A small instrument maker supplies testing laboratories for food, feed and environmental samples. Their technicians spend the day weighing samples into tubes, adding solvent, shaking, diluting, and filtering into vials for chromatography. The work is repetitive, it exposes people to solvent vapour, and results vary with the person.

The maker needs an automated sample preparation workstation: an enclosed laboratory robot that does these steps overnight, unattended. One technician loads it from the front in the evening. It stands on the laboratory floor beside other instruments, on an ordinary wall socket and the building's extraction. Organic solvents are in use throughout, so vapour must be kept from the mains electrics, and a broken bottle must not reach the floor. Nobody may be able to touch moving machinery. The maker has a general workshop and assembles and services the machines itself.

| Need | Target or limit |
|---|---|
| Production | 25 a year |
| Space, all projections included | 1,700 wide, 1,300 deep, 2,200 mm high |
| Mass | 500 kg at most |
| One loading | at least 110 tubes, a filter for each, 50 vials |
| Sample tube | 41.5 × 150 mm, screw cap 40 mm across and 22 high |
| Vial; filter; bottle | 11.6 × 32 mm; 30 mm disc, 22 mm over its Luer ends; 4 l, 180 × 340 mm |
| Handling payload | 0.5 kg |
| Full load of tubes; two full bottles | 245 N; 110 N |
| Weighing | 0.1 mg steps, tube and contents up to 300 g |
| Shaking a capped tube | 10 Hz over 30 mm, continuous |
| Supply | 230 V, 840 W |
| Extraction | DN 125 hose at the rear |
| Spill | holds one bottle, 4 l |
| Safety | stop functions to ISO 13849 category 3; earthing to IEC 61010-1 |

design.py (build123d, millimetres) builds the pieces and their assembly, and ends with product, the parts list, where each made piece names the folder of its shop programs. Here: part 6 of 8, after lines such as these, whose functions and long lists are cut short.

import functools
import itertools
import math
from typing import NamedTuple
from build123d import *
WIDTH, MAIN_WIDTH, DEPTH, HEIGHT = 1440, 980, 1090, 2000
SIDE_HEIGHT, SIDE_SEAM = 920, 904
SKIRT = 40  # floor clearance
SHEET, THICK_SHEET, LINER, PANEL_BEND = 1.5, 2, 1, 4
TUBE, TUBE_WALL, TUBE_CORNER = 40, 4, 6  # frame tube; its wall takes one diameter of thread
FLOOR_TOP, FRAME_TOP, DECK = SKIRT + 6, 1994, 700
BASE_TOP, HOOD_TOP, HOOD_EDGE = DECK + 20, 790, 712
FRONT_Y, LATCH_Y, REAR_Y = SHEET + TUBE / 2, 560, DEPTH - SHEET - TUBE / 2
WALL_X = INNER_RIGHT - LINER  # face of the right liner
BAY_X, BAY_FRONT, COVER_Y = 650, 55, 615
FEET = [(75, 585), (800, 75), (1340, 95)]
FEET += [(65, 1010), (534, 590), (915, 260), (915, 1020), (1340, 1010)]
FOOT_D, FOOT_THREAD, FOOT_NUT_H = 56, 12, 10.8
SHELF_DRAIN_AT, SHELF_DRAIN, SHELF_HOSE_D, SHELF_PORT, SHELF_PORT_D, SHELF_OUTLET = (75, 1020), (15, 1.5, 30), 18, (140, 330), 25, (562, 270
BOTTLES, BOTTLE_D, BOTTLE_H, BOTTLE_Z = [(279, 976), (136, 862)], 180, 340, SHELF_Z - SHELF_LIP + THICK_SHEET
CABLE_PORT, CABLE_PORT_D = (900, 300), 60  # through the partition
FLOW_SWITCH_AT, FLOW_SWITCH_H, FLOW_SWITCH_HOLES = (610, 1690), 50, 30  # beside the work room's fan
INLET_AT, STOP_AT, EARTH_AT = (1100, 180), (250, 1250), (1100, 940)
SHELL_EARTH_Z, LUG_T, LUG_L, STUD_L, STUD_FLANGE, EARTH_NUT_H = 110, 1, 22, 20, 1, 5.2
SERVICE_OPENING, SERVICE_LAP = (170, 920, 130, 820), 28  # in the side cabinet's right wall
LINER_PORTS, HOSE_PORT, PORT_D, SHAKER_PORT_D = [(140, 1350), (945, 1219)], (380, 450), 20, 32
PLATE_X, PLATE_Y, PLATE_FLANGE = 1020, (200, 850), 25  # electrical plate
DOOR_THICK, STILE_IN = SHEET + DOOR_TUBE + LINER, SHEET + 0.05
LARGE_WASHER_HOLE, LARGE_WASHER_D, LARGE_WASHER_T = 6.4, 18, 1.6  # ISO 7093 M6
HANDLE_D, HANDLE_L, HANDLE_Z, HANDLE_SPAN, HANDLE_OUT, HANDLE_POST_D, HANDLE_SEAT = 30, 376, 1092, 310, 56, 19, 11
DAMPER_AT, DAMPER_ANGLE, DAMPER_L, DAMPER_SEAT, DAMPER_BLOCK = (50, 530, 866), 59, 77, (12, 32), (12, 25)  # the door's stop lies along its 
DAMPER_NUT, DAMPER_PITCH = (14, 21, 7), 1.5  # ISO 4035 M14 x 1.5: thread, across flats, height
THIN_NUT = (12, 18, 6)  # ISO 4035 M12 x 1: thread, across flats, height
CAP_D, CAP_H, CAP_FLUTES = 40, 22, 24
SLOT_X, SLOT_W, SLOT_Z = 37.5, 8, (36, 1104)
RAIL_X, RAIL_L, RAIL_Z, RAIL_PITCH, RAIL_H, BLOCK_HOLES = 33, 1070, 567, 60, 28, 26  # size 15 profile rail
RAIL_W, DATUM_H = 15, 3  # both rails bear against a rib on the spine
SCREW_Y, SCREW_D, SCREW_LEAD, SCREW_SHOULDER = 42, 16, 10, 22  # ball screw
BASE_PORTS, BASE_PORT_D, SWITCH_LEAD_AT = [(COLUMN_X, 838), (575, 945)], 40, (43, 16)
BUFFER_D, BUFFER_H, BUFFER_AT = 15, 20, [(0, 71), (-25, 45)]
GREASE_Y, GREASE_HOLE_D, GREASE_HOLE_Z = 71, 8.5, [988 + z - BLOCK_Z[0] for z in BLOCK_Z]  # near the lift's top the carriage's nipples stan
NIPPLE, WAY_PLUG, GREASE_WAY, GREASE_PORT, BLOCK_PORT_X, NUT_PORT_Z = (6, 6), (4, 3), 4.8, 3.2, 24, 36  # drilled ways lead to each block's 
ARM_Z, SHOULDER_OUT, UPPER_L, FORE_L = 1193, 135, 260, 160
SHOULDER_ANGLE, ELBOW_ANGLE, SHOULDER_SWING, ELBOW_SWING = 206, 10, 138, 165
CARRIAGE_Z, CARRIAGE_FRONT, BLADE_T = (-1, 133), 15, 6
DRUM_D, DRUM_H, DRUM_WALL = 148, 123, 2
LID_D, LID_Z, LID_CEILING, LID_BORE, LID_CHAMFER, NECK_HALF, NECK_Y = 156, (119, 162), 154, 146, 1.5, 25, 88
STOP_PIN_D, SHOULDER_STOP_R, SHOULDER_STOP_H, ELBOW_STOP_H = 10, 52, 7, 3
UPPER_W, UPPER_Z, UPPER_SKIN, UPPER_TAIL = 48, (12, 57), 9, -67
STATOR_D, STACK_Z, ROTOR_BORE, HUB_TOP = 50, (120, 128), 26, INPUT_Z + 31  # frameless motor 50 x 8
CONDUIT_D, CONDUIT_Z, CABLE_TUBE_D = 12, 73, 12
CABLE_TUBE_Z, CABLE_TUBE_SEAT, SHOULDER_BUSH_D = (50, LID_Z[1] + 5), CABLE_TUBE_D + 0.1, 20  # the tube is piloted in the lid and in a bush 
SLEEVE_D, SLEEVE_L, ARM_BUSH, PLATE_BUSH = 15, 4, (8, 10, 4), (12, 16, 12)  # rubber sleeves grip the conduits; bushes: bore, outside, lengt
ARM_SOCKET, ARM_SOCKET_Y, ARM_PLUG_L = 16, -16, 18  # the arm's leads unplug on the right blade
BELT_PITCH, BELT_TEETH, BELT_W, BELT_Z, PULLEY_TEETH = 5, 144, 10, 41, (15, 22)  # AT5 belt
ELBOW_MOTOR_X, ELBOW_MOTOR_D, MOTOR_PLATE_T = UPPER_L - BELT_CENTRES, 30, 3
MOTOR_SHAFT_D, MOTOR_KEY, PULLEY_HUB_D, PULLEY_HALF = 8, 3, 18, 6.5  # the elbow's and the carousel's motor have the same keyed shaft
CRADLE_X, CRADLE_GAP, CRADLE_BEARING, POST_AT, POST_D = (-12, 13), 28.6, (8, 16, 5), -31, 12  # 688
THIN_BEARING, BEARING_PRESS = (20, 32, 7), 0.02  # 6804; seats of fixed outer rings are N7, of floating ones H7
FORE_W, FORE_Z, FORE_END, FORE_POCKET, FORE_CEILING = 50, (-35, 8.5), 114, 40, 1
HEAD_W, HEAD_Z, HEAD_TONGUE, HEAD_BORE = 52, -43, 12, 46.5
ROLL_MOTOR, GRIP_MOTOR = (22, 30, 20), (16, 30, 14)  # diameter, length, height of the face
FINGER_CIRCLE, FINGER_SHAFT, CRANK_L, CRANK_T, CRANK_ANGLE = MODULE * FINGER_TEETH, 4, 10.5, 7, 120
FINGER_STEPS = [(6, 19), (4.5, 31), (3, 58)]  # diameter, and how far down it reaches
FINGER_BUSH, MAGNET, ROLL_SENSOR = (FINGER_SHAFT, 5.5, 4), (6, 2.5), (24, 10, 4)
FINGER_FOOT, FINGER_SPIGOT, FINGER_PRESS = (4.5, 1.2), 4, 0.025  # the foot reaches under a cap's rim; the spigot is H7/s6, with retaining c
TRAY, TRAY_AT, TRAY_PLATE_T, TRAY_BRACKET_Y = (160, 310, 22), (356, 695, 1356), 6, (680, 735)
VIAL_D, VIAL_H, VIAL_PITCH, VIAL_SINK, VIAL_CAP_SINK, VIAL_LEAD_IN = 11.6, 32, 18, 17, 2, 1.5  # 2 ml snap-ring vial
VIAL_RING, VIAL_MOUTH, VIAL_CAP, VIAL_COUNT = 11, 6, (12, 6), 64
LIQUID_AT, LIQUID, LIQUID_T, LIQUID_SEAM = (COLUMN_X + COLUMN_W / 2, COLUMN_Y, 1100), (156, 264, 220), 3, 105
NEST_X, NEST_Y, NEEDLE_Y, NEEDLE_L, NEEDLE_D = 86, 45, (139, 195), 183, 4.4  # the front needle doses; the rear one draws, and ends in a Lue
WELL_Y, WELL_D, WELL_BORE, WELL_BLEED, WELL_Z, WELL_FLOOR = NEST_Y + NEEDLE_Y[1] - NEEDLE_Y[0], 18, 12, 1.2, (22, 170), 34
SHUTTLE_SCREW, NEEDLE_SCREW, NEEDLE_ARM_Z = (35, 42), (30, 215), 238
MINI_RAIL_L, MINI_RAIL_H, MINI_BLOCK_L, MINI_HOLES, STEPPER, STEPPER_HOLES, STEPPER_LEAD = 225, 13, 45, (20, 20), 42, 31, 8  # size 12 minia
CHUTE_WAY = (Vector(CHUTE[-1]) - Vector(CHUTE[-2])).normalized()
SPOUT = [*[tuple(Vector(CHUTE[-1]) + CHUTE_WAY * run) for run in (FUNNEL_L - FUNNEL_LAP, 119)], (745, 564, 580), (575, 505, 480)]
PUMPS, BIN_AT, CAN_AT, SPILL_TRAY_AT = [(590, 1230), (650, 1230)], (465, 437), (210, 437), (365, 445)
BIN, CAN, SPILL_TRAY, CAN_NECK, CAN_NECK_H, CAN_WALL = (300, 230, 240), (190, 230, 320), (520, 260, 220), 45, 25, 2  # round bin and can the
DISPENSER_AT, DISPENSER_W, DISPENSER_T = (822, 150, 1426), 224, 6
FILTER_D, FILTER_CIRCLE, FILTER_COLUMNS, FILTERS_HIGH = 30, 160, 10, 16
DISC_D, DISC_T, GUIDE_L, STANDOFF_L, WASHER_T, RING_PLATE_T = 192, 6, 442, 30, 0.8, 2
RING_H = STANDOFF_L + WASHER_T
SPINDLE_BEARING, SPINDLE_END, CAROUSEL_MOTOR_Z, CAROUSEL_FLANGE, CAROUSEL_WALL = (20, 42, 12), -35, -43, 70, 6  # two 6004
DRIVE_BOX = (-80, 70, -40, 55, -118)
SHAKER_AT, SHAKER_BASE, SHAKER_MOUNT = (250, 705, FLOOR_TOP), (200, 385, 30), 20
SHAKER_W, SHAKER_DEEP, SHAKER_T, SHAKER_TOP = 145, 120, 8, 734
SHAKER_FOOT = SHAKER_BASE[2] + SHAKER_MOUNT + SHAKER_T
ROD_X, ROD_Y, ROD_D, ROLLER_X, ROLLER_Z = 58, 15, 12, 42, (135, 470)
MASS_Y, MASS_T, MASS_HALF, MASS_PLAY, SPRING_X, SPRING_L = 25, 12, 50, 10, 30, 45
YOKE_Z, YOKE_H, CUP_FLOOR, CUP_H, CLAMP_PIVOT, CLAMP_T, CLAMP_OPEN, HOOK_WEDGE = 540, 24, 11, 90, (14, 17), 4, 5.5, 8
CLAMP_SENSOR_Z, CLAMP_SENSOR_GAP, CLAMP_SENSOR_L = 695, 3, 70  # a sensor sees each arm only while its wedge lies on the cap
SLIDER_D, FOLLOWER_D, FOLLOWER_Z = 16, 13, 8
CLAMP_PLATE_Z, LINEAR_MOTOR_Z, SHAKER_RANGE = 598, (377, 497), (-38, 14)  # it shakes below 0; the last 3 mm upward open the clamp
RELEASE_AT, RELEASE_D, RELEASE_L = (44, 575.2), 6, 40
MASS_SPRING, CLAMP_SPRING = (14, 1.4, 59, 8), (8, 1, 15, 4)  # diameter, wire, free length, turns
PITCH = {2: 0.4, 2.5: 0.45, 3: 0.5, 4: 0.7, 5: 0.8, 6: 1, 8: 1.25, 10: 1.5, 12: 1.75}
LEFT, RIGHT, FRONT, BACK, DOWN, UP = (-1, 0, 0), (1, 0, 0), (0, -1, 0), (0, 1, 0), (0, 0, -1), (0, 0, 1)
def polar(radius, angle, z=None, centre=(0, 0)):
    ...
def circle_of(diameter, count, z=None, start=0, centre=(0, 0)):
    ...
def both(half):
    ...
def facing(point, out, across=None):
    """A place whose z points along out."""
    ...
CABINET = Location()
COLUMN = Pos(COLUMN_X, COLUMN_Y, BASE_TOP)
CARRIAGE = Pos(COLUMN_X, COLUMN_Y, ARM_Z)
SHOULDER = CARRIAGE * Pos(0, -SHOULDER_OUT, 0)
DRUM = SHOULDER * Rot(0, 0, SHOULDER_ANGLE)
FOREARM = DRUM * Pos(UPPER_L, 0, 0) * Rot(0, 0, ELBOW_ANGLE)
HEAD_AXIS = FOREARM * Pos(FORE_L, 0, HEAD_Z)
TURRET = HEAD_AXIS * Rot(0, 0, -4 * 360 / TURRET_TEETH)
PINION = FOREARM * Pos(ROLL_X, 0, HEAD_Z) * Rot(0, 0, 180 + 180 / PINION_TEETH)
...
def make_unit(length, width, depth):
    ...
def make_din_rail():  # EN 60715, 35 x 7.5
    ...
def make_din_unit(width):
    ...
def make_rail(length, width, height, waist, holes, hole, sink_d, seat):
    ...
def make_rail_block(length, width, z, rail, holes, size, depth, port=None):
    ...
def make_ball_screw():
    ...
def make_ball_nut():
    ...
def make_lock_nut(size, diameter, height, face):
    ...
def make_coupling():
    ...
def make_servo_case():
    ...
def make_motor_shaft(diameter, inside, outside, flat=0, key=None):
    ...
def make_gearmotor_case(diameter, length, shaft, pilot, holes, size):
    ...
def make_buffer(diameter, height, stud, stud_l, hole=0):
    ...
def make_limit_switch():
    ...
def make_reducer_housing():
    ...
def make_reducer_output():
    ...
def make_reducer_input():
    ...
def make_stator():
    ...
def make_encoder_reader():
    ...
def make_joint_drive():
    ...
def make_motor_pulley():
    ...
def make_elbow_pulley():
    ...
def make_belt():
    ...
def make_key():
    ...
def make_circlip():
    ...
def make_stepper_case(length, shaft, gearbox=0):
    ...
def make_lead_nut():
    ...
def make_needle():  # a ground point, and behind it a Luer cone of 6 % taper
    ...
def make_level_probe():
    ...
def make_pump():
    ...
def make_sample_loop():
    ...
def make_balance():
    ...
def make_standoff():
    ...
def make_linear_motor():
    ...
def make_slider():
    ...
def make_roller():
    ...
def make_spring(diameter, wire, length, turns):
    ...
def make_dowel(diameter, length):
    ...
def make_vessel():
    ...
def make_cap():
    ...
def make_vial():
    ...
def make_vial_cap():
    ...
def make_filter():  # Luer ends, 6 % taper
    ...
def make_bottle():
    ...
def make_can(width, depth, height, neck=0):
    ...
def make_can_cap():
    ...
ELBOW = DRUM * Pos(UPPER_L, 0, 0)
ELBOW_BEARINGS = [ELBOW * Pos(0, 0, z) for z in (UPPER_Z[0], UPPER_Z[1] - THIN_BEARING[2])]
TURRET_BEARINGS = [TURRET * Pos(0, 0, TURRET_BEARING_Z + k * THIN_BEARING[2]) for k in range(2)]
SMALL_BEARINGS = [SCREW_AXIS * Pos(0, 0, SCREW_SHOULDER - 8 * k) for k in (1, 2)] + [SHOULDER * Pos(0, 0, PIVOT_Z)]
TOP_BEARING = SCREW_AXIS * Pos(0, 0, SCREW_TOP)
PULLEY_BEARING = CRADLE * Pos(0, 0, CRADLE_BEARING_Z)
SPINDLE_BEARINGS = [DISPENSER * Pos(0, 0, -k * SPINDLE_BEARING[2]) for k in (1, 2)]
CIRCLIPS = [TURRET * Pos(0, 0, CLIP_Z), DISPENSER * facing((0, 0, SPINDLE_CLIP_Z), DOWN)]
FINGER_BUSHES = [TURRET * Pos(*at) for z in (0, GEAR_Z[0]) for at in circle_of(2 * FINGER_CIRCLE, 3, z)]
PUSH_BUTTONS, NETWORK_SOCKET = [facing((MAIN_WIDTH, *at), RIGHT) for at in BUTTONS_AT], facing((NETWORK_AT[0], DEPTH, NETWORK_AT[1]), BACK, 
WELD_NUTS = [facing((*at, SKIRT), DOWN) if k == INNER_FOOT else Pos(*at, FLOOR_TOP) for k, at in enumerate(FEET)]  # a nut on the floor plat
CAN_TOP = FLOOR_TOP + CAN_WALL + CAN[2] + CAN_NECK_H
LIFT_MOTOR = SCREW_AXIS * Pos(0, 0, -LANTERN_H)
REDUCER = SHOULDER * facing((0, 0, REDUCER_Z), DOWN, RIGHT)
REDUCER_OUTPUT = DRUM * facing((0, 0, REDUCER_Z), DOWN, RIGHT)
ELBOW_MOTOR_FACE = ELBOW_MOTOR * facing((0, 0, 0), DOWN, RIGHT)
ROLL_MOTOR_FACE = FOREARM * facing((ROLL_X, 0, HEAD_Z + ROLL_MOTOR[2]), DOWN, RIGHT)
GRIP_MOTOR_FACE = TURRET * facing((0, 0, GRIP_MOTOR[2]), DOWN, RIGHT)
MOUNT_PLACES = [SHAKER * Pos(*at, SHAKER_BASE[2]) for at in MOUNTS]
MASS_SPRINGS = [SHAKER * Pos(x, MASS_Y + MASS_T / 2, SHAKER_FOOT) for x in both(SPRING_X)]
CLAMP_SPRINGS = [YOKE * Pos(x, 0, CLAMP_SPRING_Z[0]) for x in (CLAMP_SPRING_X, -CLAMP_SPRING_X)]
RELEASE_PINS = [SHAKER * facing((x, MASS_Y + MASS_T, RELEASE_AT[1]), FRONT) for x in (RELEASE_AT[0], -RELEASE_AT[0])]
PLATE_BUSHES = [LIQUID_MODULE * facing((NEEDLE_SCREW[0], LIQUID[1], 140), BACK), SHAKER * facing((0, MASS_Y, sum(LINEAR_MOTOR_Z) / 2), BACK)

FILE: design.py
GROMMETS = [facing((WALL_X, *at), LEFT) for at in LINER_PORTS] + [facing((DISPENSER_AT[0] + DRIVE_BOX[1], *LINER_PORTS[0]), RIGHT), facing((HOSE_PORT[0], COVER_Y, HOSE_PORT[1]), FRONT)]
SHELF_GROMMETS = [Pos(*SHELF_DRAIN_AT, HOOD_TOP), facing((SHELF_PORT[0], COVER_Y, SHELF_PORT[1]), FRONT)]
CASE_FACE = SHAKER_DEEP / 2 - CLAMP_T / 2 - CLAMP_SENSOR_GAP
THIN_NUTS = [sensor * Pos(0, 0, z) for sensor in CLAMP_SENSORS for z in (CASE_FACE - THIN_NUT[2], CASE_FACE + SHEET)]
WELD_STUDS = [facing((EARTH_AT[0] + 100, EARTH_AT[1], SIDE_HEIGHT - SHEET), DOWN, FRONT), facing((WIDTH, SERVICE_OPENING[1] - 60, SERVICE_OPENING[2] + 60), LEFT, FRONT), facing((INLET_AT[0], DEPTH - SHEET, SHELL_EARTH_Z), FRONT, RIGHT)]
LID_STUD, COVER_STUD, INLET_STUD = (stud * Pos(0, 0, STUD_FLANGE) for stud in WELD_STUDS)
EARTH_STUDS = [facing((*EARTH_AT, FLOOR_TOP), UP, FRONT), INLET_STUD, facing((MAIN_WIDTH, EARTH_AT[1], SHELL_EARTH_Z), RIGHT, UP), LID_STUD, COVER_STUD]
# The inlet's earth goes on its stud first, under a lock washer and a nut of its own (IEC 61010-1); the cabinet's follows under a second pair.
EARTH_LUGS = [stud * Pos(0, 0, LUG_T) for stud in EARTH_STUDS] + [INLET_STUD * Pos(0, 0, 3 * LUG_T + EARTH_NUT_H) * Rot(0, 0, 180)]
EARTH_WASHERS = EARTH_STUDS + [lug * Pos(0, 0, LUG_T) for lug in (EARTH_LUGS[1], EARTH_LUGS[5])]
EARTH_NUTS = [under * Pos(0, 0, LUG_T) for under in (EARTH_WASHERS[5], *EARTH_LUGS[2:5], EARTH_WASHERS[6])]
PUMP_PLACES = [Pos(x, DEPTH - SHEET, z) for x, z in PUMPS]
FLOW_SWITCH_PLACE = Pos(FLOW_SWITCH_AT[0], DEPTH - SHEET, FLOW_SWITCH_AT[1])
FILTER_Z = [DISPENSER_T + FILTER_D / 2] + [DISPENSER_T + RING_H + RING_PLATE_T + (j + 0.5) * FILTER_D for j in range(FILTERS_HIGH - 1)]
FILTERS = [DISPENSER * Rot(0, 0, 360 * k / FILTER_COLUMNS) * facing((FILTER_CIRCLE / 2, 0, z), RIGHT) for z in FILTER_Z for k in range(FILTER_COLUMNS)]
# Vials are loaded open, with their caps in the tray's front seats; the arm presses a cap onto each one that it has filled. These are all done.
FILLED_VIALS = [VIALS * Pos(*at, TRAY[2] - VIAL_SINK) for at in VIAL_PLACES[VIAL_COUNT:]]
VIAL_CAPS = [place * Pos(0, 0, VIAL_H + 1 - VIAL_CAP[1]) for place in FILLED_VIALS]
WHITE = [place for place in VESSELS if place not in BLUE]
LEAD_SCREW_L = 222
SLEEVES = [SHOULDER * Pos(0, 0, LID_Z[1] + 10 - SLEEVE_L), *[DRUM * facing((DRUM_D / 2 - DRUM_WALL - 1 - k * SLEEVE_L, 0, CONDUIT_Z), LEFT) for k in range(2)], ELBOW * Pos(0, 0, UPPER_Z[1] + 12 - SLEEVE_L)]
SLIP_RINGS = [DRUM * facing((0, 0, CABLE_TUBE_Z[0]), DOWN, RIGHT), ELBOW * Pos(0, 0, COLLAR_SEAT)]
ARM_BUSHES = [DRUM * facing((0, UPPER_W / 2, 27), FRONT), FOREARM * facing((FORE_END - 1, 12.5, HEAD_Z + CLIP_Z - 6.5), RIGHT)]
PICKED, PICK_DEPTH, PICK_LIFT = (3, -3.5), CAP_H + FINGER_FOOT[1] + 0.5, 165
GRIP_ON_CAP = CRANK_ANGLE - math.degrees(math.acos(((CAP_D / 2 + FINGER_STEPS[2][0] / 2) ** 2 - FINGER_CIRCLE**2 - CRANK_L**2) / (2 * FINGER_CIRCLE * CRANK_L)))

def screw_places(head, size, length):
    return [place for s in FASTENINGS if (s.head, s.size, s.length) == (head, size, length) for place in s.places]


def dowel_places(size):
    return [place * Pos(0, 0, -d.grip) for d in DOWELS if d.size == size for place in d.places]


# ================================================================ words for the product's description
def xyz(place, point=(0, 0, 0)):
    return [round(v, 3) for v in (place * Pos(*point)).position]


def way(place, direction=UP):
    return [round(a - b, 6) for a, b in zip((place * Pos(*direction)).position, place.position)]


def numbered(name, count, first=1):
    return [f"{name}-{first + k}" for k in range(count)]


def one(*names):
    return [f"{name}-1" for name in names]


def made(material, finish, *names):
    return {name: {"folder": name.lower().replace(" ", "_").replace("-", "_"), "material": material, "finish": finish} for name in names}


def bought(name, material, finish, grams, **more):
    return {"bought": name, "material": material, "finish": finish, "grams": grams, **more}


def screw_thread(size, start, end, male=False, pitch=None):
    return {"male": male, "d": size, "pitch": pitch or PITCH[size], "from": list(start), "to": list(end)}


def tapped(place, group, depth, count=None):
    """The tapped holes of a bought part that stands at place."""
    seats = [place.inverse() * seat for seat in group.places[:count]]
    return [screw_thread(group.size, xyz(seat, (0, 0, -group.grip)), xyz(seat, (0, 0, -group.grip - depth))) for seat in seats]


def put(copies, direction=UP, travel=100, place=CABINET):
    return {"put": [copies] if isinstance(copies, str) else list(copies), "from": way(place, direction), "travel": travel}


def put_by(copy, *moves):
    return {"put": [copy], "path": [list(move) for move in moves]}


def group(name, first, *steps):
    return {"group": name, "steps": [{"put": [first] if isinstance(first, str) else first}, *steps]}


def drive_in(*groups, only=slice(None), singly=False, extra=1):
    """A step for each way in which the screws of these sets go in, or for each screw."""
    steps = {}
    for s in groups:
        for name, place in list(zip(s.names, s.places))[only]:
            step = steps.setdefault(name if singly else tuple(round(v, 3) for v in way(place)), put([], UP, 0, place))
            step["put"].append(name)
            step["travel"] = max(step["travel"], s.length + extra)
    return list(steps.values())


def set_nuts(*hosts):
    """A step for each way in which the rivet nuts of these copies go in."""
    steps = {}
    for size, nuts in RIVET_NUTS.items():
        for name, (host, place, _) in zip(numbered(f"Rivet nut M{size}", len(nuts)), nuts):
            if host in hosts:
                steps.setdefault(tuple(round(v, 3) for v in way(place)), put([], UP, 12, place))["put"].append(name)
    return list(steps.values())


def press_in(*groups):
    """A step for each set of dowels."""
    return [put(d.names, UP, d.length + 1, d.places[0]) for d in groups]


def earth(stud, *copies):
    """Washer, lugs and nut go onto an earth stud, one after the other."""
    return [put(copy, UP, STUD_L, EARTH_STUDS[stud - 1]) for copy in (f"Earth lock washer-{stud}", f"Earth lug-{stud}", *copies)]


def hinge(name, on, moves, place, span=None, axis=UP, **more):
    return {"name": name, "type": "hinge", "on": on, "moves": moves, "at": xyz(place), "axis": way(place, axis), **({"range": list(span)} if span else {}), **more}


def slide(name, on, moves, place, span, axis=UP, **more):
    return {**hinge(name, on, moves, place, span, axis, **more), "type": "slide"}


def course(body, place, corners, radius):
    """The points and directions of a cable that runs straight between rounded corners."""
    points = [Vector(*xyz(place, corner)) for corner in corners]
    ways = [(b - a).normalized() for a, b in zip(points, points[1:])]
    marks = [(points[0], ways[0])]
    for corner, before, after in zip(points[1:], ways, ways[1:]):
        reach = radius * math.tan(math.radians(before.get_angle(after)) / 2)
        marks += [(corner - before * reach, before), (corner + after * reach, after)]
    marks.append((points[-1], ways[-1]))
    marks = [mark for mark, last in zip(marks, [None] + marks) if not last or (mark[0] - last[0]).length > 0.5]
    return [[body, [round(v, 2) for v in point], [round(v, 4) for v in heading]] for point, heading in marks]


def coil(body, place, radius, angle, z):
    """A point of a slack turn, wound clockwise about the place's axis."""
    return [body, xyz(place, polar(radius, angle, z)), way(place, polar(1, angle - 90, 0))]


def cable(diameter, *courses, finish="black rubber"):
    return {"d": diameter, "finish": finish, "through": [mark for marks in courses for mark in marks]}


def fixed(diameter, *runs, finish="grey rubber"):
    """A cable that lies still in the cabinet; its runs follow one another."""
    return cable(diameter, course("frame", CABINET, [corner for run in runs for corner in run], 4 * diameter), finish=finish)


def socket(name, offset, lane):
    """From a socket beneath a unit out to a lane in front of the electrical plate."""
    (y, z), (_, width, _) = UNITS[name]
    x, low = PLATE_X + THICK_SHEET + 15, z - width / 2 - 10
    return [(x, y + offset, low), (x, y + offset, low - 35), (PLATE_X + lane, y + offset, low - 35)]


def terminal(name, offset, row, lane):
    """From a terminal in the upper (1) or lower (-1) row of a rail unit out to a lane."""
    y, z = DIN_RAIL_AT[0] + DIN_UNITS[name][0] + offset, DIN_RAIL_AT[1] + 34 * row
    return [(PLATE_X + THICK_SHEET + 50, y, z), (PLATE_X + lane, y, z)]


def through_port(seat, lane, x):
    """From a lane through the partition, at one of the port's seats, as far as x."""
    y, z = polar(21 if seat < 13 else 10, 360 / 13 * seat if seat < 13 else 60 * seat, centre=CABLE_PORT)
    return [(PLATE_X + lane, y, z), (x, y, z)]


def riser(seat, lane, top):
    """Through the partition, and up through the base plate behind the column."""
    x, y = polar(14 if seat < 10 else 4, 36 * seat if seat < 10 else 120 * seat, centre=BASE_PORTS[1])
    return [*through_port(seat, lane, x + 60), (x, y, 420), (x, y, top)]


def reach_for(x, y):
    """The joints' values that bring the gripper over a tube, its fingers in the gaps between the neighbours."""
    dx, dy = x - SHOULDER.position.X, y - SHOULDER.position.Y
    bend = math.acos((dx**2 + dy**2 - UPPER_L**2 - FORE_L**2) / (2 * UPPER_L * FORE_L))
    swing = math.degrees(math.atan2(dy, dx) - math.atan2(FORE_L * math.sin(bend), UPPER_L + FORE_L * math.cos(bend))) % 360
    shoulder, elbow = swing - SHOULDER_ANGLE, math.degrees(bend) - ELBOW_ANGLE
    finger = (FINGERS[0] * Rot(0, 0, -GRIP_ON_CAP) * Pos(CRANK_L, 0, 0)).position - TURRET.position
    return {"shoulder": round(shoulder, 1), "elbow": round(elbow, 1), "roll": round((30 - math.degrees(math.atan2(finger.Y, finger.X)) - shoulder - elbow) % 60 + 60, 1)}


def joined(kind, first, *others):
    return [[first, other, kind] for other in others]


if __name__ == "__main__":
    bearer, leg, foot, foot_nut, weld_nut = make_bearer(), make_leg(), make_foot(), make_nut(FOOT_THREAD, 18, FOOT_NUT_H), make_weld_nut()
    edge_rib, rack_rib, handle_post, hanger, back_plate = make_edge_rib(), make_rack_rib(), make_handle_post(), make_rack_hanger(), make_rack_back_plate()
    door_leaf, frame_leaf, fan, corner_gusset = make_hinge_door_leaf(), make_hinge_frame_leaf(), make_fan(), make_corner_gusset()
    lock_washer, earth_lug, earth_nut, weld_stud = make_ring(6.4, 11, 0, LUG_T), make_earth_lug(), make_nut(6, 10, EARTH_NUT_H), make_weld_stud()
    grommet, small_rivet_nut, large_rivet_nut = make_grommet(PORT_D), make_rivet_nut(4), make_rivet_nut(5)
    rail = make_rail(RAIL_L, RAIL_W, 15, 11, [(x, 0) for x in RAIL_HOLES], 4.5, 7.5, 9.7)

    rail_block = make_rail_block(61, 34, (4.3, RAIL_H), (15, 15, 11), (BLOCK_HOLES, BLOCK_HOLES), 4, 5, BLOCK_PORT_X)
    mini_rail = make_rail(MINI_RAIL_L, 12, 8, 9.5, [at[:2] for at in MINI_RAIL_HOLES], 3.4, 6, 3.5)
    mini_block = make_rail_block(MINI_BLOCK_L, 27, (3, MINI_RAIL_H), (12, 8, 9.5), MINI_HOLES, 3, 4)
    buffer, mount = make_buffer(BUFFER_D, BUFFER_H, 4, 8), make_buffer(25, SHAKER_MOUNT, 6, 12, 8)
    limit_switch, blade, joint_drive = make_limit_switch(), make_blade(), make_joint_drive()
    thin_inner, thin_outer, small_inner, small_outer = make_inner_ring(*THIN_BEARING), make_outer_ring(*THIN_BEARING), make_inner_ring(12, 28, 8), make_outer_ring(12, 28, 8)
    cable_clip, sleeve, port_bush = make_cable_clip(), make_ring(CONDUIT_D, SLEEVE_D, 0, SLEEVE_L), make_ring(BASE_PORT_D - 4, BASE_PORT_D, DECK, BASE_TOP)
    arm_bush, plate_bush = (make_ring(inside, outside, 0, length) for inside, outside, length in (ARM_BUSH, PLATE_BUSH))
    finger_gear, crank, finger = make_finger_gear(), make_crank(), make_finger()
    balance_bracket, dispenser_bracket, tray_bracket = make_balance_bracket(), make_dispenser_bracket(), make_tray_bracket()
    tray_pin, clamp_pin, release_pin = make_dowel(4, 16), make_dowel(4, 20), make_dowel(RELEASE_D, RELEASE_L)
    stepper, lead_screw, lead_nut = make_stepper_case(40, 8), make_motor_shaft(8, 20, LEAD_SCREW_L), make_lead_nut()
    needle_holder, needle, pump = make_needle_holder(), make_needle(), make_pump()
    filter_guide, lower_disc, standoff, washer, stop_nut = make_filter_guide(), make_lower_disc(), make_standoff(), make_ring(4.3, 9, 0, WASHER_T), make_nut(5, 8, 4.7)
    shaker_case, guide_rod, roller, clamp_arm = make_shaker_case(), make_guide_rod(), make_roller(), make_clamp_arm()
    mass_spring = make_spring(*MASS_SPRING[:2], SPRING_L, MASS_SPRING[3])
    clamp_spring = make_spring(*CLAMP_SPRING[:2], CLAMP_SPRING_Z[1] - CLAMP_SPRING_Z[0], CLAMP_SPRING[3])
    vessel, cap, vial, syringe_filter, bottle = make_vessel(), make_cap(), make_vial(), make_filter(), make_bottle()
    vial_cap, level_probe, circlip, small_dowel, large_dowel = make_vial_cap(), make_level_probe(), make_circlip(), make_dowel(4, 10), make_dowel(6, 24)
    push_button, ring_nut, plate_spacer, hinge_pin = make_push_button(), make_lock_nut(22, 29, 6, 28), make_plate_spacer(), make_hinge_pin()
    spindle_inner, spindle_outer, finger_bush = make_inner_ring(*SPINDLE_BEARING), make_outer_ring(*SPINDLE_BEARING), make_ring(FINGER_BUSH[0], FINGER_BUSH[1] + 0.03, 0, FINGER_BUSH[2])
    bearer_pad, shelf_grommet, contactor, thin_nut = make_bearer_pad(), make_grommet(SHELF_PORT_D), make_din_unit(DIN_UNITS["Contactor"][1]), make_nut(*THIN_NUT)
    hinge_washer, liner_plug, blade_dowel = make_large_washer_washer(), make_liner_plug(), make_dowel(5, 14)
    grease_nipple, needle_bush, clamp_sensor = make_grease_nipple(), make_needle_bush(), make_clamp_sensor()
    stay_ball, slip_ring_case, slip_ring_rotor, hex_screw = make_stay_ball(), make_slip_ring_case(), make_slip_ring_rotor(), make_hex_screw(6, 16)

    assembly = Compound(children=[
        CABINET * make_floor_plate(),  # Floor plate-1
        MEMBERS["Latch post"][0] * make_latch_post(),  # Latch post-1
        MEMBERS["Left rear post"][0] * make_left_rear_post(),  # Left rear post-1
        MEMBERS["Right rear post"][0] * make_right_rear_post(),  # Right rear post-1
        MEMBERS["Hinge post"][0] * make_hinge_post(),  # Hinge post-1
        MEMBERS["Front short post"][0] * make_front_short_post(),  # Front short post-1
        MEMBERS["Rear short post"][0] * make_rear_short_post(),  # Rear short post-1
        MEMBERS["Left deck rail"][0] * make_left_deck_rail(),  # Left deck rail-1
        MEMBERS["Shelf rail"][0] * make_shelf_rail(),  # Shelf rail-1
        MEMBERS["Left top rail"][0] * make_left_top_rail(),  # Left top rail-1
        MEMBERS["Floor rail"][0] * make_floor_rail(),  # Floor rail-1
        MEMBERS["Right deck rail"][0] * make_right_deck_rail(),  # Right deck rail-1
        MEMBERS["Balance rail"][0] * make_balance_rail(),  # Balance rail-1
        MEMBERS["Dispenser rail"][0] * make_dispenser_rail(),  # Dispenser rail-1
        MEMBERS["Right top rail"][0] * make_right_top_rail(),  # Right top rail-1
        MEMBERS["Side rail"][0] * make_side_rail(),  # Side rail-1
        MEMBERS["Rear deck rail"][0] * make_rear_deck_rail(),  # Rear deck rail-1
        MEMBERS["Rear rail"][0] * make_rear_rail(),  # Rear rail-1
        MEMBERS["Rear top rail"][0] * make_rear_top_rail(),  # Rear top rail-1
        MEMBERS["Lamp rail"][0] * make_lamp_rail(),  # Lamp rail-1
        *[place * bearer for place in BEARERS],  # Bearer
        *[place * bearer_pad for place in BEARER_PADS],  # Bearer pad
        DAMPER * make_damper_block(),  # Damper block-1
        DAMPER * make_damper(),  # Door damper-1
        DAMPER * Pos(0, 0, DAMPER_SEAT[1]) * make_nut(*DAMPER_NUT),  # Damper nut-1
        Pos(*STAY_ANCHOR) * make_stay_boss(),  # Stay boss-1
        STAY_EYES[0] * make_stay_case(),  # Door stay case-1
        STAY_EYES[1] * make_stay_rod(),  # Door stay rod-1
        *[place * stay_ball for place in STAY_EYES],  # Door stay ball
        *[place * thin_nut for place in THIN_NUTS],  # Thin nut
        *[place * leg for place in LEGS],  # Leg
        *[Pos(*at) * foot for at in FEET],  # Levelling foot
        *[place * weld_nut for place in WELD_NUTS],  # Weld nut
        *[place * facing((0, 0, SKIRT - FLOOR_TOP), DOWN) * foot_nut for place in WELD_NUTS],  # Foot nut
        CABINET * make_base_plate(),  # Base plate-1
        *[Pos(*at) * port_bush for at in BASE_PORTS],  # Port bush
        CABINET * make_left_panel(),  # Left panel-1
        CABINET * make_right_panel(),  # Right panel-1
        CABINET * make_rear_panel(),  # Rear panel-1
        CABINET * make_roof(),  # Roof-1
        CABINET * make_roof_fascia(),  # Roof fascia-1
        CABINET * make_wall_liner(),  # Wall liner-1
        CABINET * make_side_shell(),  # Side shell-1
        CABINET * make_side_lid(),  # Side lid-1
        CABINET * make_service_cover(),  # Service cover-1
        CABINET * make_electrical_plate(),  # Electrical plate-1
        CABINET * make_left_hood(),  # Left hood-1
        CABINET * make_right_hood(),  # Right hood-1
        CABINET * make_lower_cover(),  # Lower cover-1
        CABINET * make_bay_front(),  # Bay front-1
        CABINET * make_balance_stay(),  # Balance stay-1
        *[place * corner_gusset for place in CORNER_GUSSETS],  # Corner gusset
        Location((*tuple(CORNER_GUSSETS[0].position)[:2], 0), (0, 0, 180)) * make_post_rib(),  # Post rib-1
        CABINET * make_bottle_shelf(),  # Bottle shelf-1
        CABINET * make_shelf_rim(),  # Shelf rim-1
        CABINET * make_shelf_wall(),  # Shelf wall-1
        Pos(*SHELF_DRAIN_AT, BOTTLE_Z) * make_shelf_drain(),  # Shelf drain-1
        *[place * shelf_grommet for place in SHELF_GROMMETS],  # Drain grommet
        SHELF_GUSSET_PLACE * make_shelf_gusset(),  # Shelf gusset-1
        CABINET * make_gasket(),  # Door gasket-1
        *[place * grommet for place in GROMMETS],  # Grommet
        facing((MAIN_WIDTH, *CABLE_PORT), RIGHT) * make_grommet(CABLE_PORT_D),  # Partition grommet-1
        SHAKER * facing((0, SHAKER_DEEP / 2 + SHEET, sum(LINEAR_MOTOR_Z) / 2), BACK) * make_grommet(SHAKER_PORT_D),  # Shaker grommet-1
        CABINET * make_guard_lock(),  # Guard lock-1
        CABINET * make_catch_plate(),  # Catch plate-1
        Pos(MAIN_WIDTH / 2, LATCH_Y, FRAME_TOP - TUBE) * make_lamp(),  # Lamp-1
        *[place * fan for place in FANS],  # Fan
        FAN_SEATS[0] * facing((0, 0, -SHEET), DOWN, RIGHT) * make_duct_spigot(),  # Duct spigot-1
        FLOW_SWITCH_PLACE * make_flow_switch(),  # Flow switch-1
        facing((INLET_AT[0], DEPTH, INLET_AT[1]), BACK, RIGHT) * make_inlet(),  # Mains inlet-1
        *[place * lock_washer for place in EARTH_WASHERS],  # Earth lock washer
        *[place * earth_lug for place in EARTH_LUGS],  # Earth lug
        *[place * earth_nut for place in EARTH_NUTS],  # Earth nut
        *[place * weld_stud for place in WELD_STUDS],  # Earth stud
        facing((MAIN_WIDTH, *STOP_AT), RIGHT) * make_stop_button(),  # Stop button-1
        facing((MAIN_WIDTH - SHEET, *STOP_AT), LEFT) * ring_nut,  # Stop button nut-1
        *[place * push_button for place in PUSH_BUTTONS],  # Push button
        NETWORK_SOCKET * make_network_socket(),  # Network socket-1
        *[place * facing((0, 0, -SHEET), DOWN) * ring_nut for place in (*PUSH_BUTTONS, NETWORK_SOCKET)],  # Ring nut
        *[place * plate_spacer for place in PLATE_SPACERS.places],  # Plate spacer
        on_plate(*UNITS["Supply 48 V"][0]) * make_unit(*UNITS["Supply 48 V"][1]),  # Supply 48 V-1
        on_plate(*UNITS["Supply 24 V"][0]) * make_unit(*UNITS["Supply 24 V"][1]),  # Supply 24 V-1
        on_plate(*UNITS["Computer"][0]) * make_unit(*UNITS["Computer"][1]),  # Computer-1
        on_plate(*UNITS["Lift drive"][0]) * make_unit(*UNITS["Lift drive"][1]),  # Lift drive-1
        on_plate(*UNITS["Shaker drive"][0]) * make_unit(*UNITS["Shaker drive"][1]),  # Shaker drive-1
        on_plate(*UNITS["Stepper drive"][0]) * make_unit(*UNITS["Stepper drive"][1]),  # Stepper drive-1
        on_plate(*UNITS["Shunt regulator"][0]) * make_unit(*UNITS["Shunt regulator"][1]),  # Shunt regulator-1
        on_plate(*DIN_RAIL_AT) * make_din_rail(),  # Mounting rail-1
        on_plate(*DIN_RAIL_AT) * Pos(DIN_UNITS["Breaker"][0], 0, 0) * make_din_unit(DIN_UNITS["Breaker"][1]),  # Breaker-1
        on_plate(*DIN_RAIL_AT) * Pos(DIN_UNITS["Safety relay"][0], 0, 0) * make_din_unit(DIN_UNITS["Safety relay"][1]),  # Safety relay-1
        on_plate(*DIN_RAIL_AT) * Pos(DIN_UNITS["Drive relay"][0], 0, 0) * make_din_unit(DIN_UNITS["Drive relay"][1]),  # Drive relay-1
        *[on_plate(*DIN_RAIL_AT) * Pos(DIN_UNITS["Contactor"][0] + x, 0, 0) * contactor for x in (0, SECOND_CONTACTOR)],  # Contactor
        on_plate(*DIN_RAIL_AT) * Pos(DIN_UNITS["Inrush limiter"][0], 0, 0) * make_din_unit(DIN_UNITS["Inrush limiter"][1]),  # Inrush limiter-1
        on_plate(*DIN_RAIL_AT) * Pos(DIN_UNITS["Terminal block"][0], 0, 0) * make_din_unit(DIN_UNITS["Terminal block"][1]),  # Terminal block-1
        CABINET * make_door_skin(),  # Door skin-1
        CABINET * make_door_liner(),  # Door liner-1
        *[place * edge_rib for place in RIB_PLACES[::4]],  # Edge rib
        *[place * rack_rib for place in RIB_PLACES[1:3]],  # Rack rib
        RIB_PLACES[3] * make_head_rib(),  # Head rib-1
        *[place * small_rivet_nut for _, place, _ in RIVET_NUTS[4]],  # Rivet nut M4
        *[place * large_rivet_nut for _, place, _ in RIVET_NUTS[5]],  # Rivet nut M5
        LATCH_STILE * make_latch_stile(),  # Latch stile-1
        HINGE_STILE_PLACE * make_hinge_stile(),  # Hinge stile-1
        CABINET * make_stay_arm(),  # Stay arm-1
        WINDOW_STILE * make_window_stile(),  # Window stile-1
        CABINET * make_window(),  # Window-1
        HANDLE_BAR * make_handle_bar(),  # Handle bar-1
        *[HANDLE * Pos(x, 0, 0) * handle_post for x in both(HANDLE_SPAN / 2)],  # Handle post
        *[place * door_leaf for place in HINGES],  # Hinge door leaf
        *[place * frame_leaf for place in HINGES],  # Hinge frame leaf
        *[place * hinge_pin for place in HINGES],  # Hinge pin
        *[place * Pos(0, 0, -LARGE_WASHER_T) * hinge_washer for place in HINGE_DOOR_SCREWS.places],  # Hinge washer
        *[facing((x, DOOR_THICK, z), BACK) * liner_plug for x, z in HINGE_HOLES],  # Liner plug
        STOP_PAD * make_stop_pad(),  # Stop pad-1
        CABINET * make_lock_strike(),  # Lock strike-1
        CATCH * make_door_catch(),  # Door catch-1
        CABINET * make_rack_top(),  # Rack top-1
        CABINET * make_rack_floor(),  # Rack floor-1
        *[place * hanger for place in HANGERS],  # Rack hanger
        CABINET * make_rack_end_plate(),  # Rack end plate-1
        *[place * back_plate for place in BACK_PLATES],  # Rack back plate
        COLUMN * make_column_foot(),  # Column foot-1
        COLUMN * make_column_head(),  # Column head-1
        COLUMN * make_spine(),  # Spine-1
        COLUMN * make_column_left(),  # Column left-1
        COLUMN * make_column_right(),  # Column right-1
        COLUMN * make_column_front(),  # Column front-1
        COLUMN * make_column_cap(),  # Column cap-1
        *[place * make_column_rear_cover() for place in REAR_COVERS],  # Column rear cover
        *[place * rail for place in RAILS],  # Lift rail
        *[place * rail_block for place in BLOCKS],  # Lift block
        *[place * buffer for place in BUFFERS],  # Lift buffer
        *[COLUMN * Pos(0, 0, z) * limit_switch for z in SENSOR_Z],  # Limit switch
        SCREW_AXIS * make_motor_lantern(),  # Motor lantern-1
        LIFT_MOTOR * make_servo_case(),  # Lift motor-1
        LIFT_MOTOR * make_motor_shaft(14, 60, 30),  # Lift motor shaft-1
        SCREW_AXIS * make_coupling(),  # Coupling-1
        SCREW_AXIS * make_ball_screw(),  # Ball screw-1
        CARRIAGE * Pos(0, SCREW_Y, CARRIAGE_Z[0]) * make_ball_nut(),  # Ball nut-1
        SCREW_AXIS * facing((0, 0, SCREW_SHOULDER - 16), DOWN) * make_lock_nut(12, 22, 8, 17),  # Screw lock nut-1
        *[place * small_inner for place in SMALL_BEARINGS],  # Small bearing inner ring
        *[place * small_outer for place in SMALL_BEARINGS],  # Small bearing outer ring
        TOP_BEARING * make_inner_ring(10, 26, 8),  # Top bearing inner ring-1
        TOP_BEARING * make_outer_ring(10, 26, 8),  # Top bearing outer ring-1
        CARRIAGE * make_carriage(),  # Carriage-1
        *[CARRIAGE * facing((side * CARRIAGE_HALF, GREASE_Y, z), (side, 0, 0)) * grease_nipple for side, _, z in NIPPLES],  # Grease nipple
        CARRIAGE * facing((0, CARRIAGE_BACK, NUT_PORT_Z), FRONT) * make_dowel(*WAY_PLUG),  # Way plug-1
        *[place * blade for place in BLADES],  # Blade
        CARRIAGE * make_cable_arm(),  # Cable arm-1
        *[place * cable_clip for place in CABLE_CLIPS],  # Cable clip
        CARRIAGE * make_arm_socket(),  # Arm socket-1
        CARRIAGE * Pos(SLOT_X, ARM_SOCKET_Y, ARM_SOCKET_TOP) * make_arm_plug(),  # Arm plug-1
        *[place * small_dowel for place in dowel_places(4)],  # Dowel 4x10
        *[place * blade_dowel for place in dowel_places(5)],  # Dowel 5x14
        *[place * large_dowel for place in dowel_places(6)],  # Dowel 6x24
        SHOULDER * make_bracket(),  # Bracket-1
        SHOULDER * make_lid(),  # Lid-1
        SHOULDER * make_seal_ring(),  # Seal ring-1
        SHOULDER * make_lower_support(),  # Lower support-1
        SHOULDER * make_pivot_cup(),  # Pivot cup-1
        SHOULDER * Pos(0, SHOULDER_STOP_R, CARRIAGE_Z[0]) * make_buffer(STOP_PIN_D, SHOULDER_STOP_H, 4, 6),  # Shoulder stop-1
        SHOULDER * make_shoulder_housing(),  # Shoulder housing-1
        SHOULDER * make_stator(),  # Shoulder stator-1
        SHOULDER * make_ring(ROTOR_BORE, 33.8, STACK_Z[0], STACK_Z[1] + 1),  # Shoulder rotor-1
        SHOULDER * make_rotor_hub(),  # Rotor hub-1
        SHOULDER * make_ring(ROTOR_BORE, 39, HUB_TOP - 2.5, HUB_TOP),  # Encoder ring-1
        SHOULDER * make_encoder_reader(),  # Encoder reader-1
        REDUCER * make_reducer_housing(),  # Reducer housing-1
        REDUCER * make_reducer_input(),  # Reducer input-1
        REDUCER_OUTPUT * make_reducer_output(),  # Reducer output-1
        SHOULDER * make_cable_gland(),  # Cable gland-1

        SHOULDER * make_cable_tube(),  # Cable tube-1
        *[place * joint_drive for place in JOINT_DRIVES],  # Joint drive
        DRUM * make_drum_base(),  # Drum base-1
        DRUM * make_pivot_pin(),  # Pivot pin-1
        DRUM * make_drum_shell(),  # Drum shell-1
        DRUM * make_drum_hatch(),  # Drum hatch-1
        DRUM * make_conduit_clamp(),  # Conduit clamp-1
        *[place * sleeve for place in SLEEVES],  # Conduit sleeve
        *[place * arm_bush for place in ARM_BUSHES],  # Arm bush
        DRUM * make_shoulder_bush(),  # Shoulder bush-1
        *[place * slip_ring_case for place in SLIP_RINGS],  # Slip ring case
        *[place * slip_ring_rotor for place in SLIP_RINGS],  # Slip ring rotor
        DRUM * make_upper_arm(),  # Upper arm-1
        DRUM * make_upper_arm_floor(),  # Upper arm floor-1
        ELBOW_MOTOR * make_motor_plate(),  # Motor plate-1
        CRADLE * make_pulley_cradle(),  # Pulley cradle-1
        PULLEY_BEARING * make_inner_ring(*CRADLE_BEARING),  # Pulley bearing inner ring-1
        PULLEY_BEARING * make_outer_ring(*CRADLE_BEARING),  # Pulley bearing outer ring-1
        ELBOW * facing((-ELBOW_STOP_R, 0, UPPER_Z[0]), DOWN) * make_buffer(STOP_PIN_D, ELBOW_STOP_H, 4, 6),  # Elbow stop-1
        ELBOW_MOTOR_FACE * make_gearmotor_case(ELBOW_MOTOR_D, 78, MOTOR_SHAFT_D, 12.9, circle_of(22, 4, start=45), 3),  # Elbow motor-1
        ELBOW_MOTOR_FACE * make_motor_shaft(MOTOR_SHAFT_D, 10, UPPER_Z[1] + MOTOR_PLATE_T - CRADLE_BEARING_Z, key=(8, 24)),  # Elbow motor shaft-1
        ELBOW_MOTOR * make_motor_pulley(),  # Motor pulley-1
        DRUM * make_belt(),  # Belt-1
        FOREARM * make_elbow_pulley(),  # Elbow pulley-1
        FOREARM * make_key(),  # Key-1
        FOREARM * make_elbow_shaft(),  # Elbow shaft-1
        FOREARM * Pos(0, 0, UPPER_Z[0] + THIN_BEARING[2]) * make_long_spacer(),  # Long spacer-1
        FOREARM * Pos(0, 0, BELT_Z + PULLEY_HALF) * make_short_spacer(),  # Short spacer-1
        FOREARM * Pos(0, 0, UPPER_Z[1]) * make_lock_nut(THIN_BEARING[0], 26, 5, 23.5),  # Elbow lock nut-1
        *[place * thin_inner for place in ELBOW_BEARINGS + TURRET_BEARINGS],  # Thin bearing inner ring
        *[place * thin_outer for place in ELBOW_BEARINGS + TURRET_BEARINGS],  # Thin bearing outer ring
        ELBOW * make_elbow_cap(),  # Elbow cap-1
        FOREARM * make_forearm(),  # Forearm-1
        FOREARM * make_forearm_cover(),  # Forearm cover-1
        BOARD_PLACE * make_gripper_board(),  # Gripper board-1
        FOREARM * make_head(),  # Head-1
        FOREARM * make_head_lid(),  # Head lid-1
        FOREARM * make_head_cover(),  # Head cover-1
        HEAD_AXIS * make_ribbon_cup(),  # Ribbon cup-1
        ROLL_MOTOR_FACE * make_gearmotor_case(*ROLL_MOTOR[:2], 4, 7.9, [(0, y) for y in both(8)], 2),  # Roll motor-1
        PINION * facing((0, 0, ROLL_MOTOR[2]), DOWN, RIGHT) * make_motor_shaft(4, 10, 16, 0.5),  # Roll motor shaft-1
        PINION * make_pinion(),  # Pinion-1
        TURRET * make_turret(),  # Turret-1
        TURRET * make_turret_floor(),  # Turret floor-1
        *[place * circlip for place in CIRCLIPS],  # Circlip
        *[place * finger_bush for place in FINGER_BUSHES],  # Finger bush
        TURRET * Pos(0, 0, sum(GRIP_MOTOR[1:])) * make_ring(0, MAGNET[0], 0, MAGNET[1]),  # Roll magnet-1
        FOREARM * make_roll_sensor(),  # Roll sensor-1
        GRIP_MOTOR_FACE * make_gearmotor_case(*GRIP_MOTOR[:2], 3, 6.4, [(0, y) for y in both(6)], 2),  # Grip motor-1
        GRIP_MOTOR_FACE * make_motor_shaft(3, 10, 13, 0.5),  # Grip motor shaft-1
        TURRET * make_sun_gear(),  # Sun gear-1
        *[place * finger_gear for place in FINGERS],  # Finger gear
        *[place * crank for place in FINGERS],  # Crank
        *[place * Pos(CRANK_L, 0, -0.5 - CRANK_T) * finger for place in FINGERS],  # Finger
        *[place * balance_bracket for place in BALANCE_BRACKETS],  # Balance bracket
        *[place * dispenser_bracket for place in DISPENSER_BRACKETS],  # Dispenser bracket
        *[place * tray_bracket for place in TRAY_BRACKETS],  # Tray bracket
        VIALS * make_tray_plate(),  # Tray plate-1
        *[VIALS * Pos(*at, -TRAY_PLATE_T) * tray_pin for at in TRAY_PINS],  # Tray pin
        VIALS * make_vial_tray(),  # Vial tray-1
        WEIGHING * make_balance_shelf(),  # Balance shelf-1
        WEIGHING * make_balance(),  # Balance-1
        PAN * make_tube_holder(),  # Tube holder-1
        LIQUID_MODULE * make_liquid_chassis(),  # Liquid chassis-1
        LIQUID_MODULE * make_liquid_wall(),  # Liquid wall-1
        LIQUID_MODULE * make_liquid_lower_front(),  # Liquid lower front-1
        LIQUID_MODULE * make_liquid_upper_front(),  # Liquid upper front-1
        LIQUID_MODULE * make_liquid_deck(),  # Liquid deck-1
        *[place * needle_bush for place in NEEDLE_BUSHES],  # Needle bush
        LIQUID_MODULE * make_mast(),  # Mast-1
        LIQUID_MODULE * make_shuttle(),  # Shuttle-1
        VIAL_POST * make_vial_post(),  # Vial post-1
        NEST * make_tube_nest(),  # Tube nest-1
        LIQUID_MODULE * Pos(NEST_X, WELL_Y, 0) * make_wash_well(),  # Wash well-1
        LIQUID_MODULE * make_drip_trough(),  # Drip trough-1
        *[place * facing((0, 0, -LIQUID_T), DOWN) * stop_nut for place in SHUTTLE_STOPS.places],  # Stop nut
        *[place * plate_bush for place in PLATE_BUSHES],  # Plate bush
        LIQUID_MODULE * make_needle_arm(),  # Needle arm-1
        *[place * mini_rail for place in MINI_RAILS],  # Miniature rail
        *[place * mini_block for place in MINI_BLOCKS],  # Miniature block
        *[place * stepper for place in STEPPERS],  # Stepper
        *[place * lead_screw for place in STEPPERS],  # Lead screw
        *[place * lead_nut for place in LEAD_NUTS],  # Lead nut
        *[place * needle_holder for place in NEEDLES],  # Needle holder
        *[place * needle for place in NEEDLES],  # Needle
        *[LIQUID_MODULE * Pos(*at, NEEDLE_ARM_Z + 10) * level_probe for at in PROBES_AT],  # Level probe
        *[place * pump for place in PUMP_PLACES],  # Syringe pump
        SAMPLE_LOOP_PLACE * make_sample_loop(),  # Sample loop-1
        CABINET * make_chute(),  # Chute-1
        CABINET * make_chute_stay(),  # Chute stay-1
        facing(SPOUT[0], -CHUTE_WAY) * make_funnel(),  # Funnel-1
        CABINET * make_spout(),  # Spout-1
        CABINET * make_spout_flange(),  # Spout flange-1
        DISPENSER * make_dispenser_plate(),  # Dispenser plate-1
        DISPENSER * Pos(0, 0, DISPENSER_T) * make_dispenser_ring(),  # Dispenser ring-1
        DISPENSER * Pos(0, 0, DISPENSER_T + RING_H) * make_ring_plate(),  # Ring plate-1
        *[DISPENSER * Pos(*at, DISPENSER_T) * washer for at in RING_POSTS],  # Standoff washer
        *[DISPENSER * Pos(*at, DISPENSER_T + WASHER_T) * standoff for at in RING_POSTS],  # Standoff
        CAROUSEL_MOTOR * make_stepper_case(40, MOTOR_SHAFT_D, 32),  # Carousel motor-1
        CAROUSEL_MOTOR * make_motor_shaft(MOTOR_SHAFT_D, 20, 28, key=(10, 26)),  # Carousel motor shaft-1
        DISPENSER * make_carousel_housing(),  # Carousel housing-1
        *[place * spindle_inner for place in SPINDLE_BEARINGS],  # Spindle bearing inner ring
        *[place * spindle_outer for place in SPINDLE_BEARINGS],  # Spindle bearing outer ring
        DISPENSER * make_carousel_hub(),  # Carousel hub-1
        DISPENSER * make_carousel_spacer(),  # Carousel spacer-1
        *[place * lower_disc for place in DISCS],  # Lower disc
        DISPENSER * make_upper_disc(),  # Upper disc-1
        *[place * filter_guide for place in GUIDES],  # Filter guide
        DISPENSER * make_drive_box(),  # Drive box-1
        DISPENSER * make_filter_slide(),  # Filter slide-1
        SHAKER * make_shaker_base(),  # Shaker base-1
        *[place * mount for place in MOUNT_PLACES],  # Shaker mount
        SHAKER * make_shaker_foot(),  # Shaker foot-1
        SHAKER * make_shaker_top(),  # Shaker top-1
        *[SHAKER * half * shaker_case for half in CASE_HALVES],  # Shaker case
        *[SHAKER * Pos(x, ROD_Y, SHAKER_FOOT) * guide_rod for x in both(ROD_X)],  # Guide rod
        SHAKER * make_clamping_plate(),  # Clamping plate-1
        SHAKER * make_counter_mass(),  # Counter-mass-1
        *[place * roller for place in ROLLERS],  # Guide roller
        *[place * mass_spring for place in MASS_SPRINGS],  # Mass spring
        SHAKER * make_linear_motor(),  # Linear motor-1
        SHAKER * make_slider(),  # Slider-1
        YOKE * make_yoke(),  # Yoke-1
        YOKE * facing((0, MASS_Y - 1, FOLLOWER_Z), BACK) * make_follower(),  # Yoke follower-1
        YOKE * make_tube_cup(),  # Tube cup-1
        *[place * clamp_arm for place in CLAMP_ARMS],  # Clamp arm
        *[place * facing((0, -10, 0), BACK) * clamp_pin for place in CLAMP_ARMS],  # Clamp pin
        *[place * release_pin for place in RELEASE_PINS],  # Release pin
        *[place * clamp_spring for place in CLAMP_SPRINGS],  # Clamp spring
        *[place * clamp_sensor for place in CLAMP_SENSORS],  # Clamp sensor
        *[place * vessel for place in VESSELS.values()],  # Sample tube
        *[VESSELS[place] * cap for place in WHITE],  # White cap
        *[VESSELS[place] * cap for place in BLUE],  # Blue cap
        *[place * vial for place in FILLED_VIALS],  # Vial
        *[place * vial_cap for place in VIAL_CAPS],  # Vial cap
        *[place * syringe_filter for place in FILTERS],  # Filter
        *[Pos(*at, BOTTLE_Z) * bottle for at in BOTTLES],  # Bottle
        Pos(*SPILL_TRAY_AT, FLOOR_TOP) * make_can(*SPILL_TRAY),  # Spill tray-1
        Pos(*BIN_AT, FLOOR_TOP + CAN_WALL) * make_can(*BIN),  # Waste bin-1
        Pos(*CAN_AT, FLOOR_TOP + CAN_WALL) * make_can(*CAN, CAN_NECK),  # Waste can-1
        Pos(*CAN_AT, CAN_TOP) * make_can_cap(),  # Can cap-1
        *[place * make_screw("Button", 2.5, 6) for place in screw_places("Button", 2.5, 6)],  # Button screw M2.5x6
        *[place * make_screw("Button", 2.5, 8) for place in screw_places("Button", 2.5, 8)],  # Button screw M2.5x8
        *[place * make_screw("Button", 3, 6) for place in screw_places("Button", 3, 6)],  # Button screw M3x6
        *[place * make_screw("Button", 3, 8) for place in screw_places("Button", 3, 8)],  # Button screw M3x8
        *[place * make_screw("Button", 3, 10) for place in screw_places("Button", 3, 10)],  # Button screw M3x10
        *[place * make_screw("Button", 4, 6) for place in screw_places("Button", 4, 6)],  # Button screw M4x6
        *[place * make_screw("Button", 4, 8) for place in screw_places("Button", 4, 8)],  # Button screw M4x8
        *[place * make_screw("Button", 4, 10) for place in screw_places("Button", 4, 10)],  # Button screw M4x10
        *[place * make_screw("Button", 4, 12) for place in screw_places("Button", 4, 12)],  # Button screw M4x12
        *[place * make_screw("Button", 4, 25) for place in screw_places("Button", 4, 25)],  # Button screw M4x25
        *[place * make_screw("Button", 5, 8) for place in screw_places("Button", 5, 8)],  # Button screw M5x8
        *[place * make_screw("Button", 5, 10) for place in screw_places("Button", 5, 10)],  # Button screw M5x10
        *[place * make_screw("Button", 6, 10) for place in screw_places("Button", 6, 10)],  # Button screw M6x10
        *[place * make_screw("Cap", 2, 5) for place in screw_places("Cap", 2, 5)],  # Cap screw M2x5
        *[place * make_screw("Cap", 2, 8) for place in screw_places("Cap", 2, 8)],  # Cap screw M2x8
        *[place * make_screw("Cap", 2.5, 6) for place in screw_places("Cap", 2.5, 6)],  # Cap screw M2.5x6
        *[place * make_screw("Cap", 2.5, 8) for place in screw_places("Cap", 2.5, 8)],  # Cap screw M2.5x8
        *[place * make_screw("Cap", 3, 6) for place in screw_places("Cap", 3, 6)],  # Cap screw M3x6
        *[place * make_screw("Cap", 3, 8) for place in screw_places("Cap", 3, 8)],  # Cap screw M3x8
        *[place * make_screw("Cap", 3, 10) for place in screw_places("Cap", 3, 10)],  # Cap screw M3x10
        *[place * make_screw("Cap", 3, 12) for place in screw_places("Cap", 3, 12)],  # Cap screw M3x12
        *[place * make_screw("Cap", 3, 16) for place in screw_places("Cap", 3, 16)],  # Cap screw M3x16
        *[place * make_screw("Cap", 3, 20) for place in screw_places("Cap", 3, 20)],  # Cap screw M3x20
        *[place * make_screw("Cap", 3, 35) for place in screw_places("Cap", 3, 35)],  # Cap screw M3x35
        *[place * make_screw("Cap", 4, 6) for place in screw_places("Cap", 4, 6)],  # Cap screw M4x6
        *[place * make_screw("Cap", 4, 12) for place in screw_places("Cap", 4, 12)],  # Cap screw M4x12
        *[place * make_screw("Cap", 4, 16) for place in screw_places("Cap", 4, 16)],  # Cap screw M4x16
        *[place * make_screw("Cap", 4, 20) for place in screw_places("Cap", 4, 20)],  # Cap screw M4x20
        *[place * make_screw("Cap", 4, 25) for place in screw_places("Cap", 4, 25)],  # Cap screw M4x25
        *[place * make_screw("Cap", 4, 30) for place in screw_places("Cap", 4, 30)],  # Cap screw M4x30
        *[place * make_screw("Cap", 5, 8) for place in screw_places("Cap", 5, 8)],  # Cap screw M5x8
        *[place * make_screw("Cap", 5, 14) for place in screw_places("Cap", 5, 14)],  # Cap screw M5x14
        *[place * make_screw("Cap", 5, 20) for place in screw_places("Cap", 5, 20)],  # Cap screw M5x20
        *[place * make_screw("Cap", 5, 25) for place in screw_places("Cap", 5, 25)],  # Cap screw M5x25
        *[place * make_screw("Cap", 5, 30) for place in screw_places("Cap", 5, 30)],  # Cap screw M5x30
        *[place * make_screw("Cap", 5, 35) for place in screw_places("Cap", 5, 35)],  # Cap screw M5x35
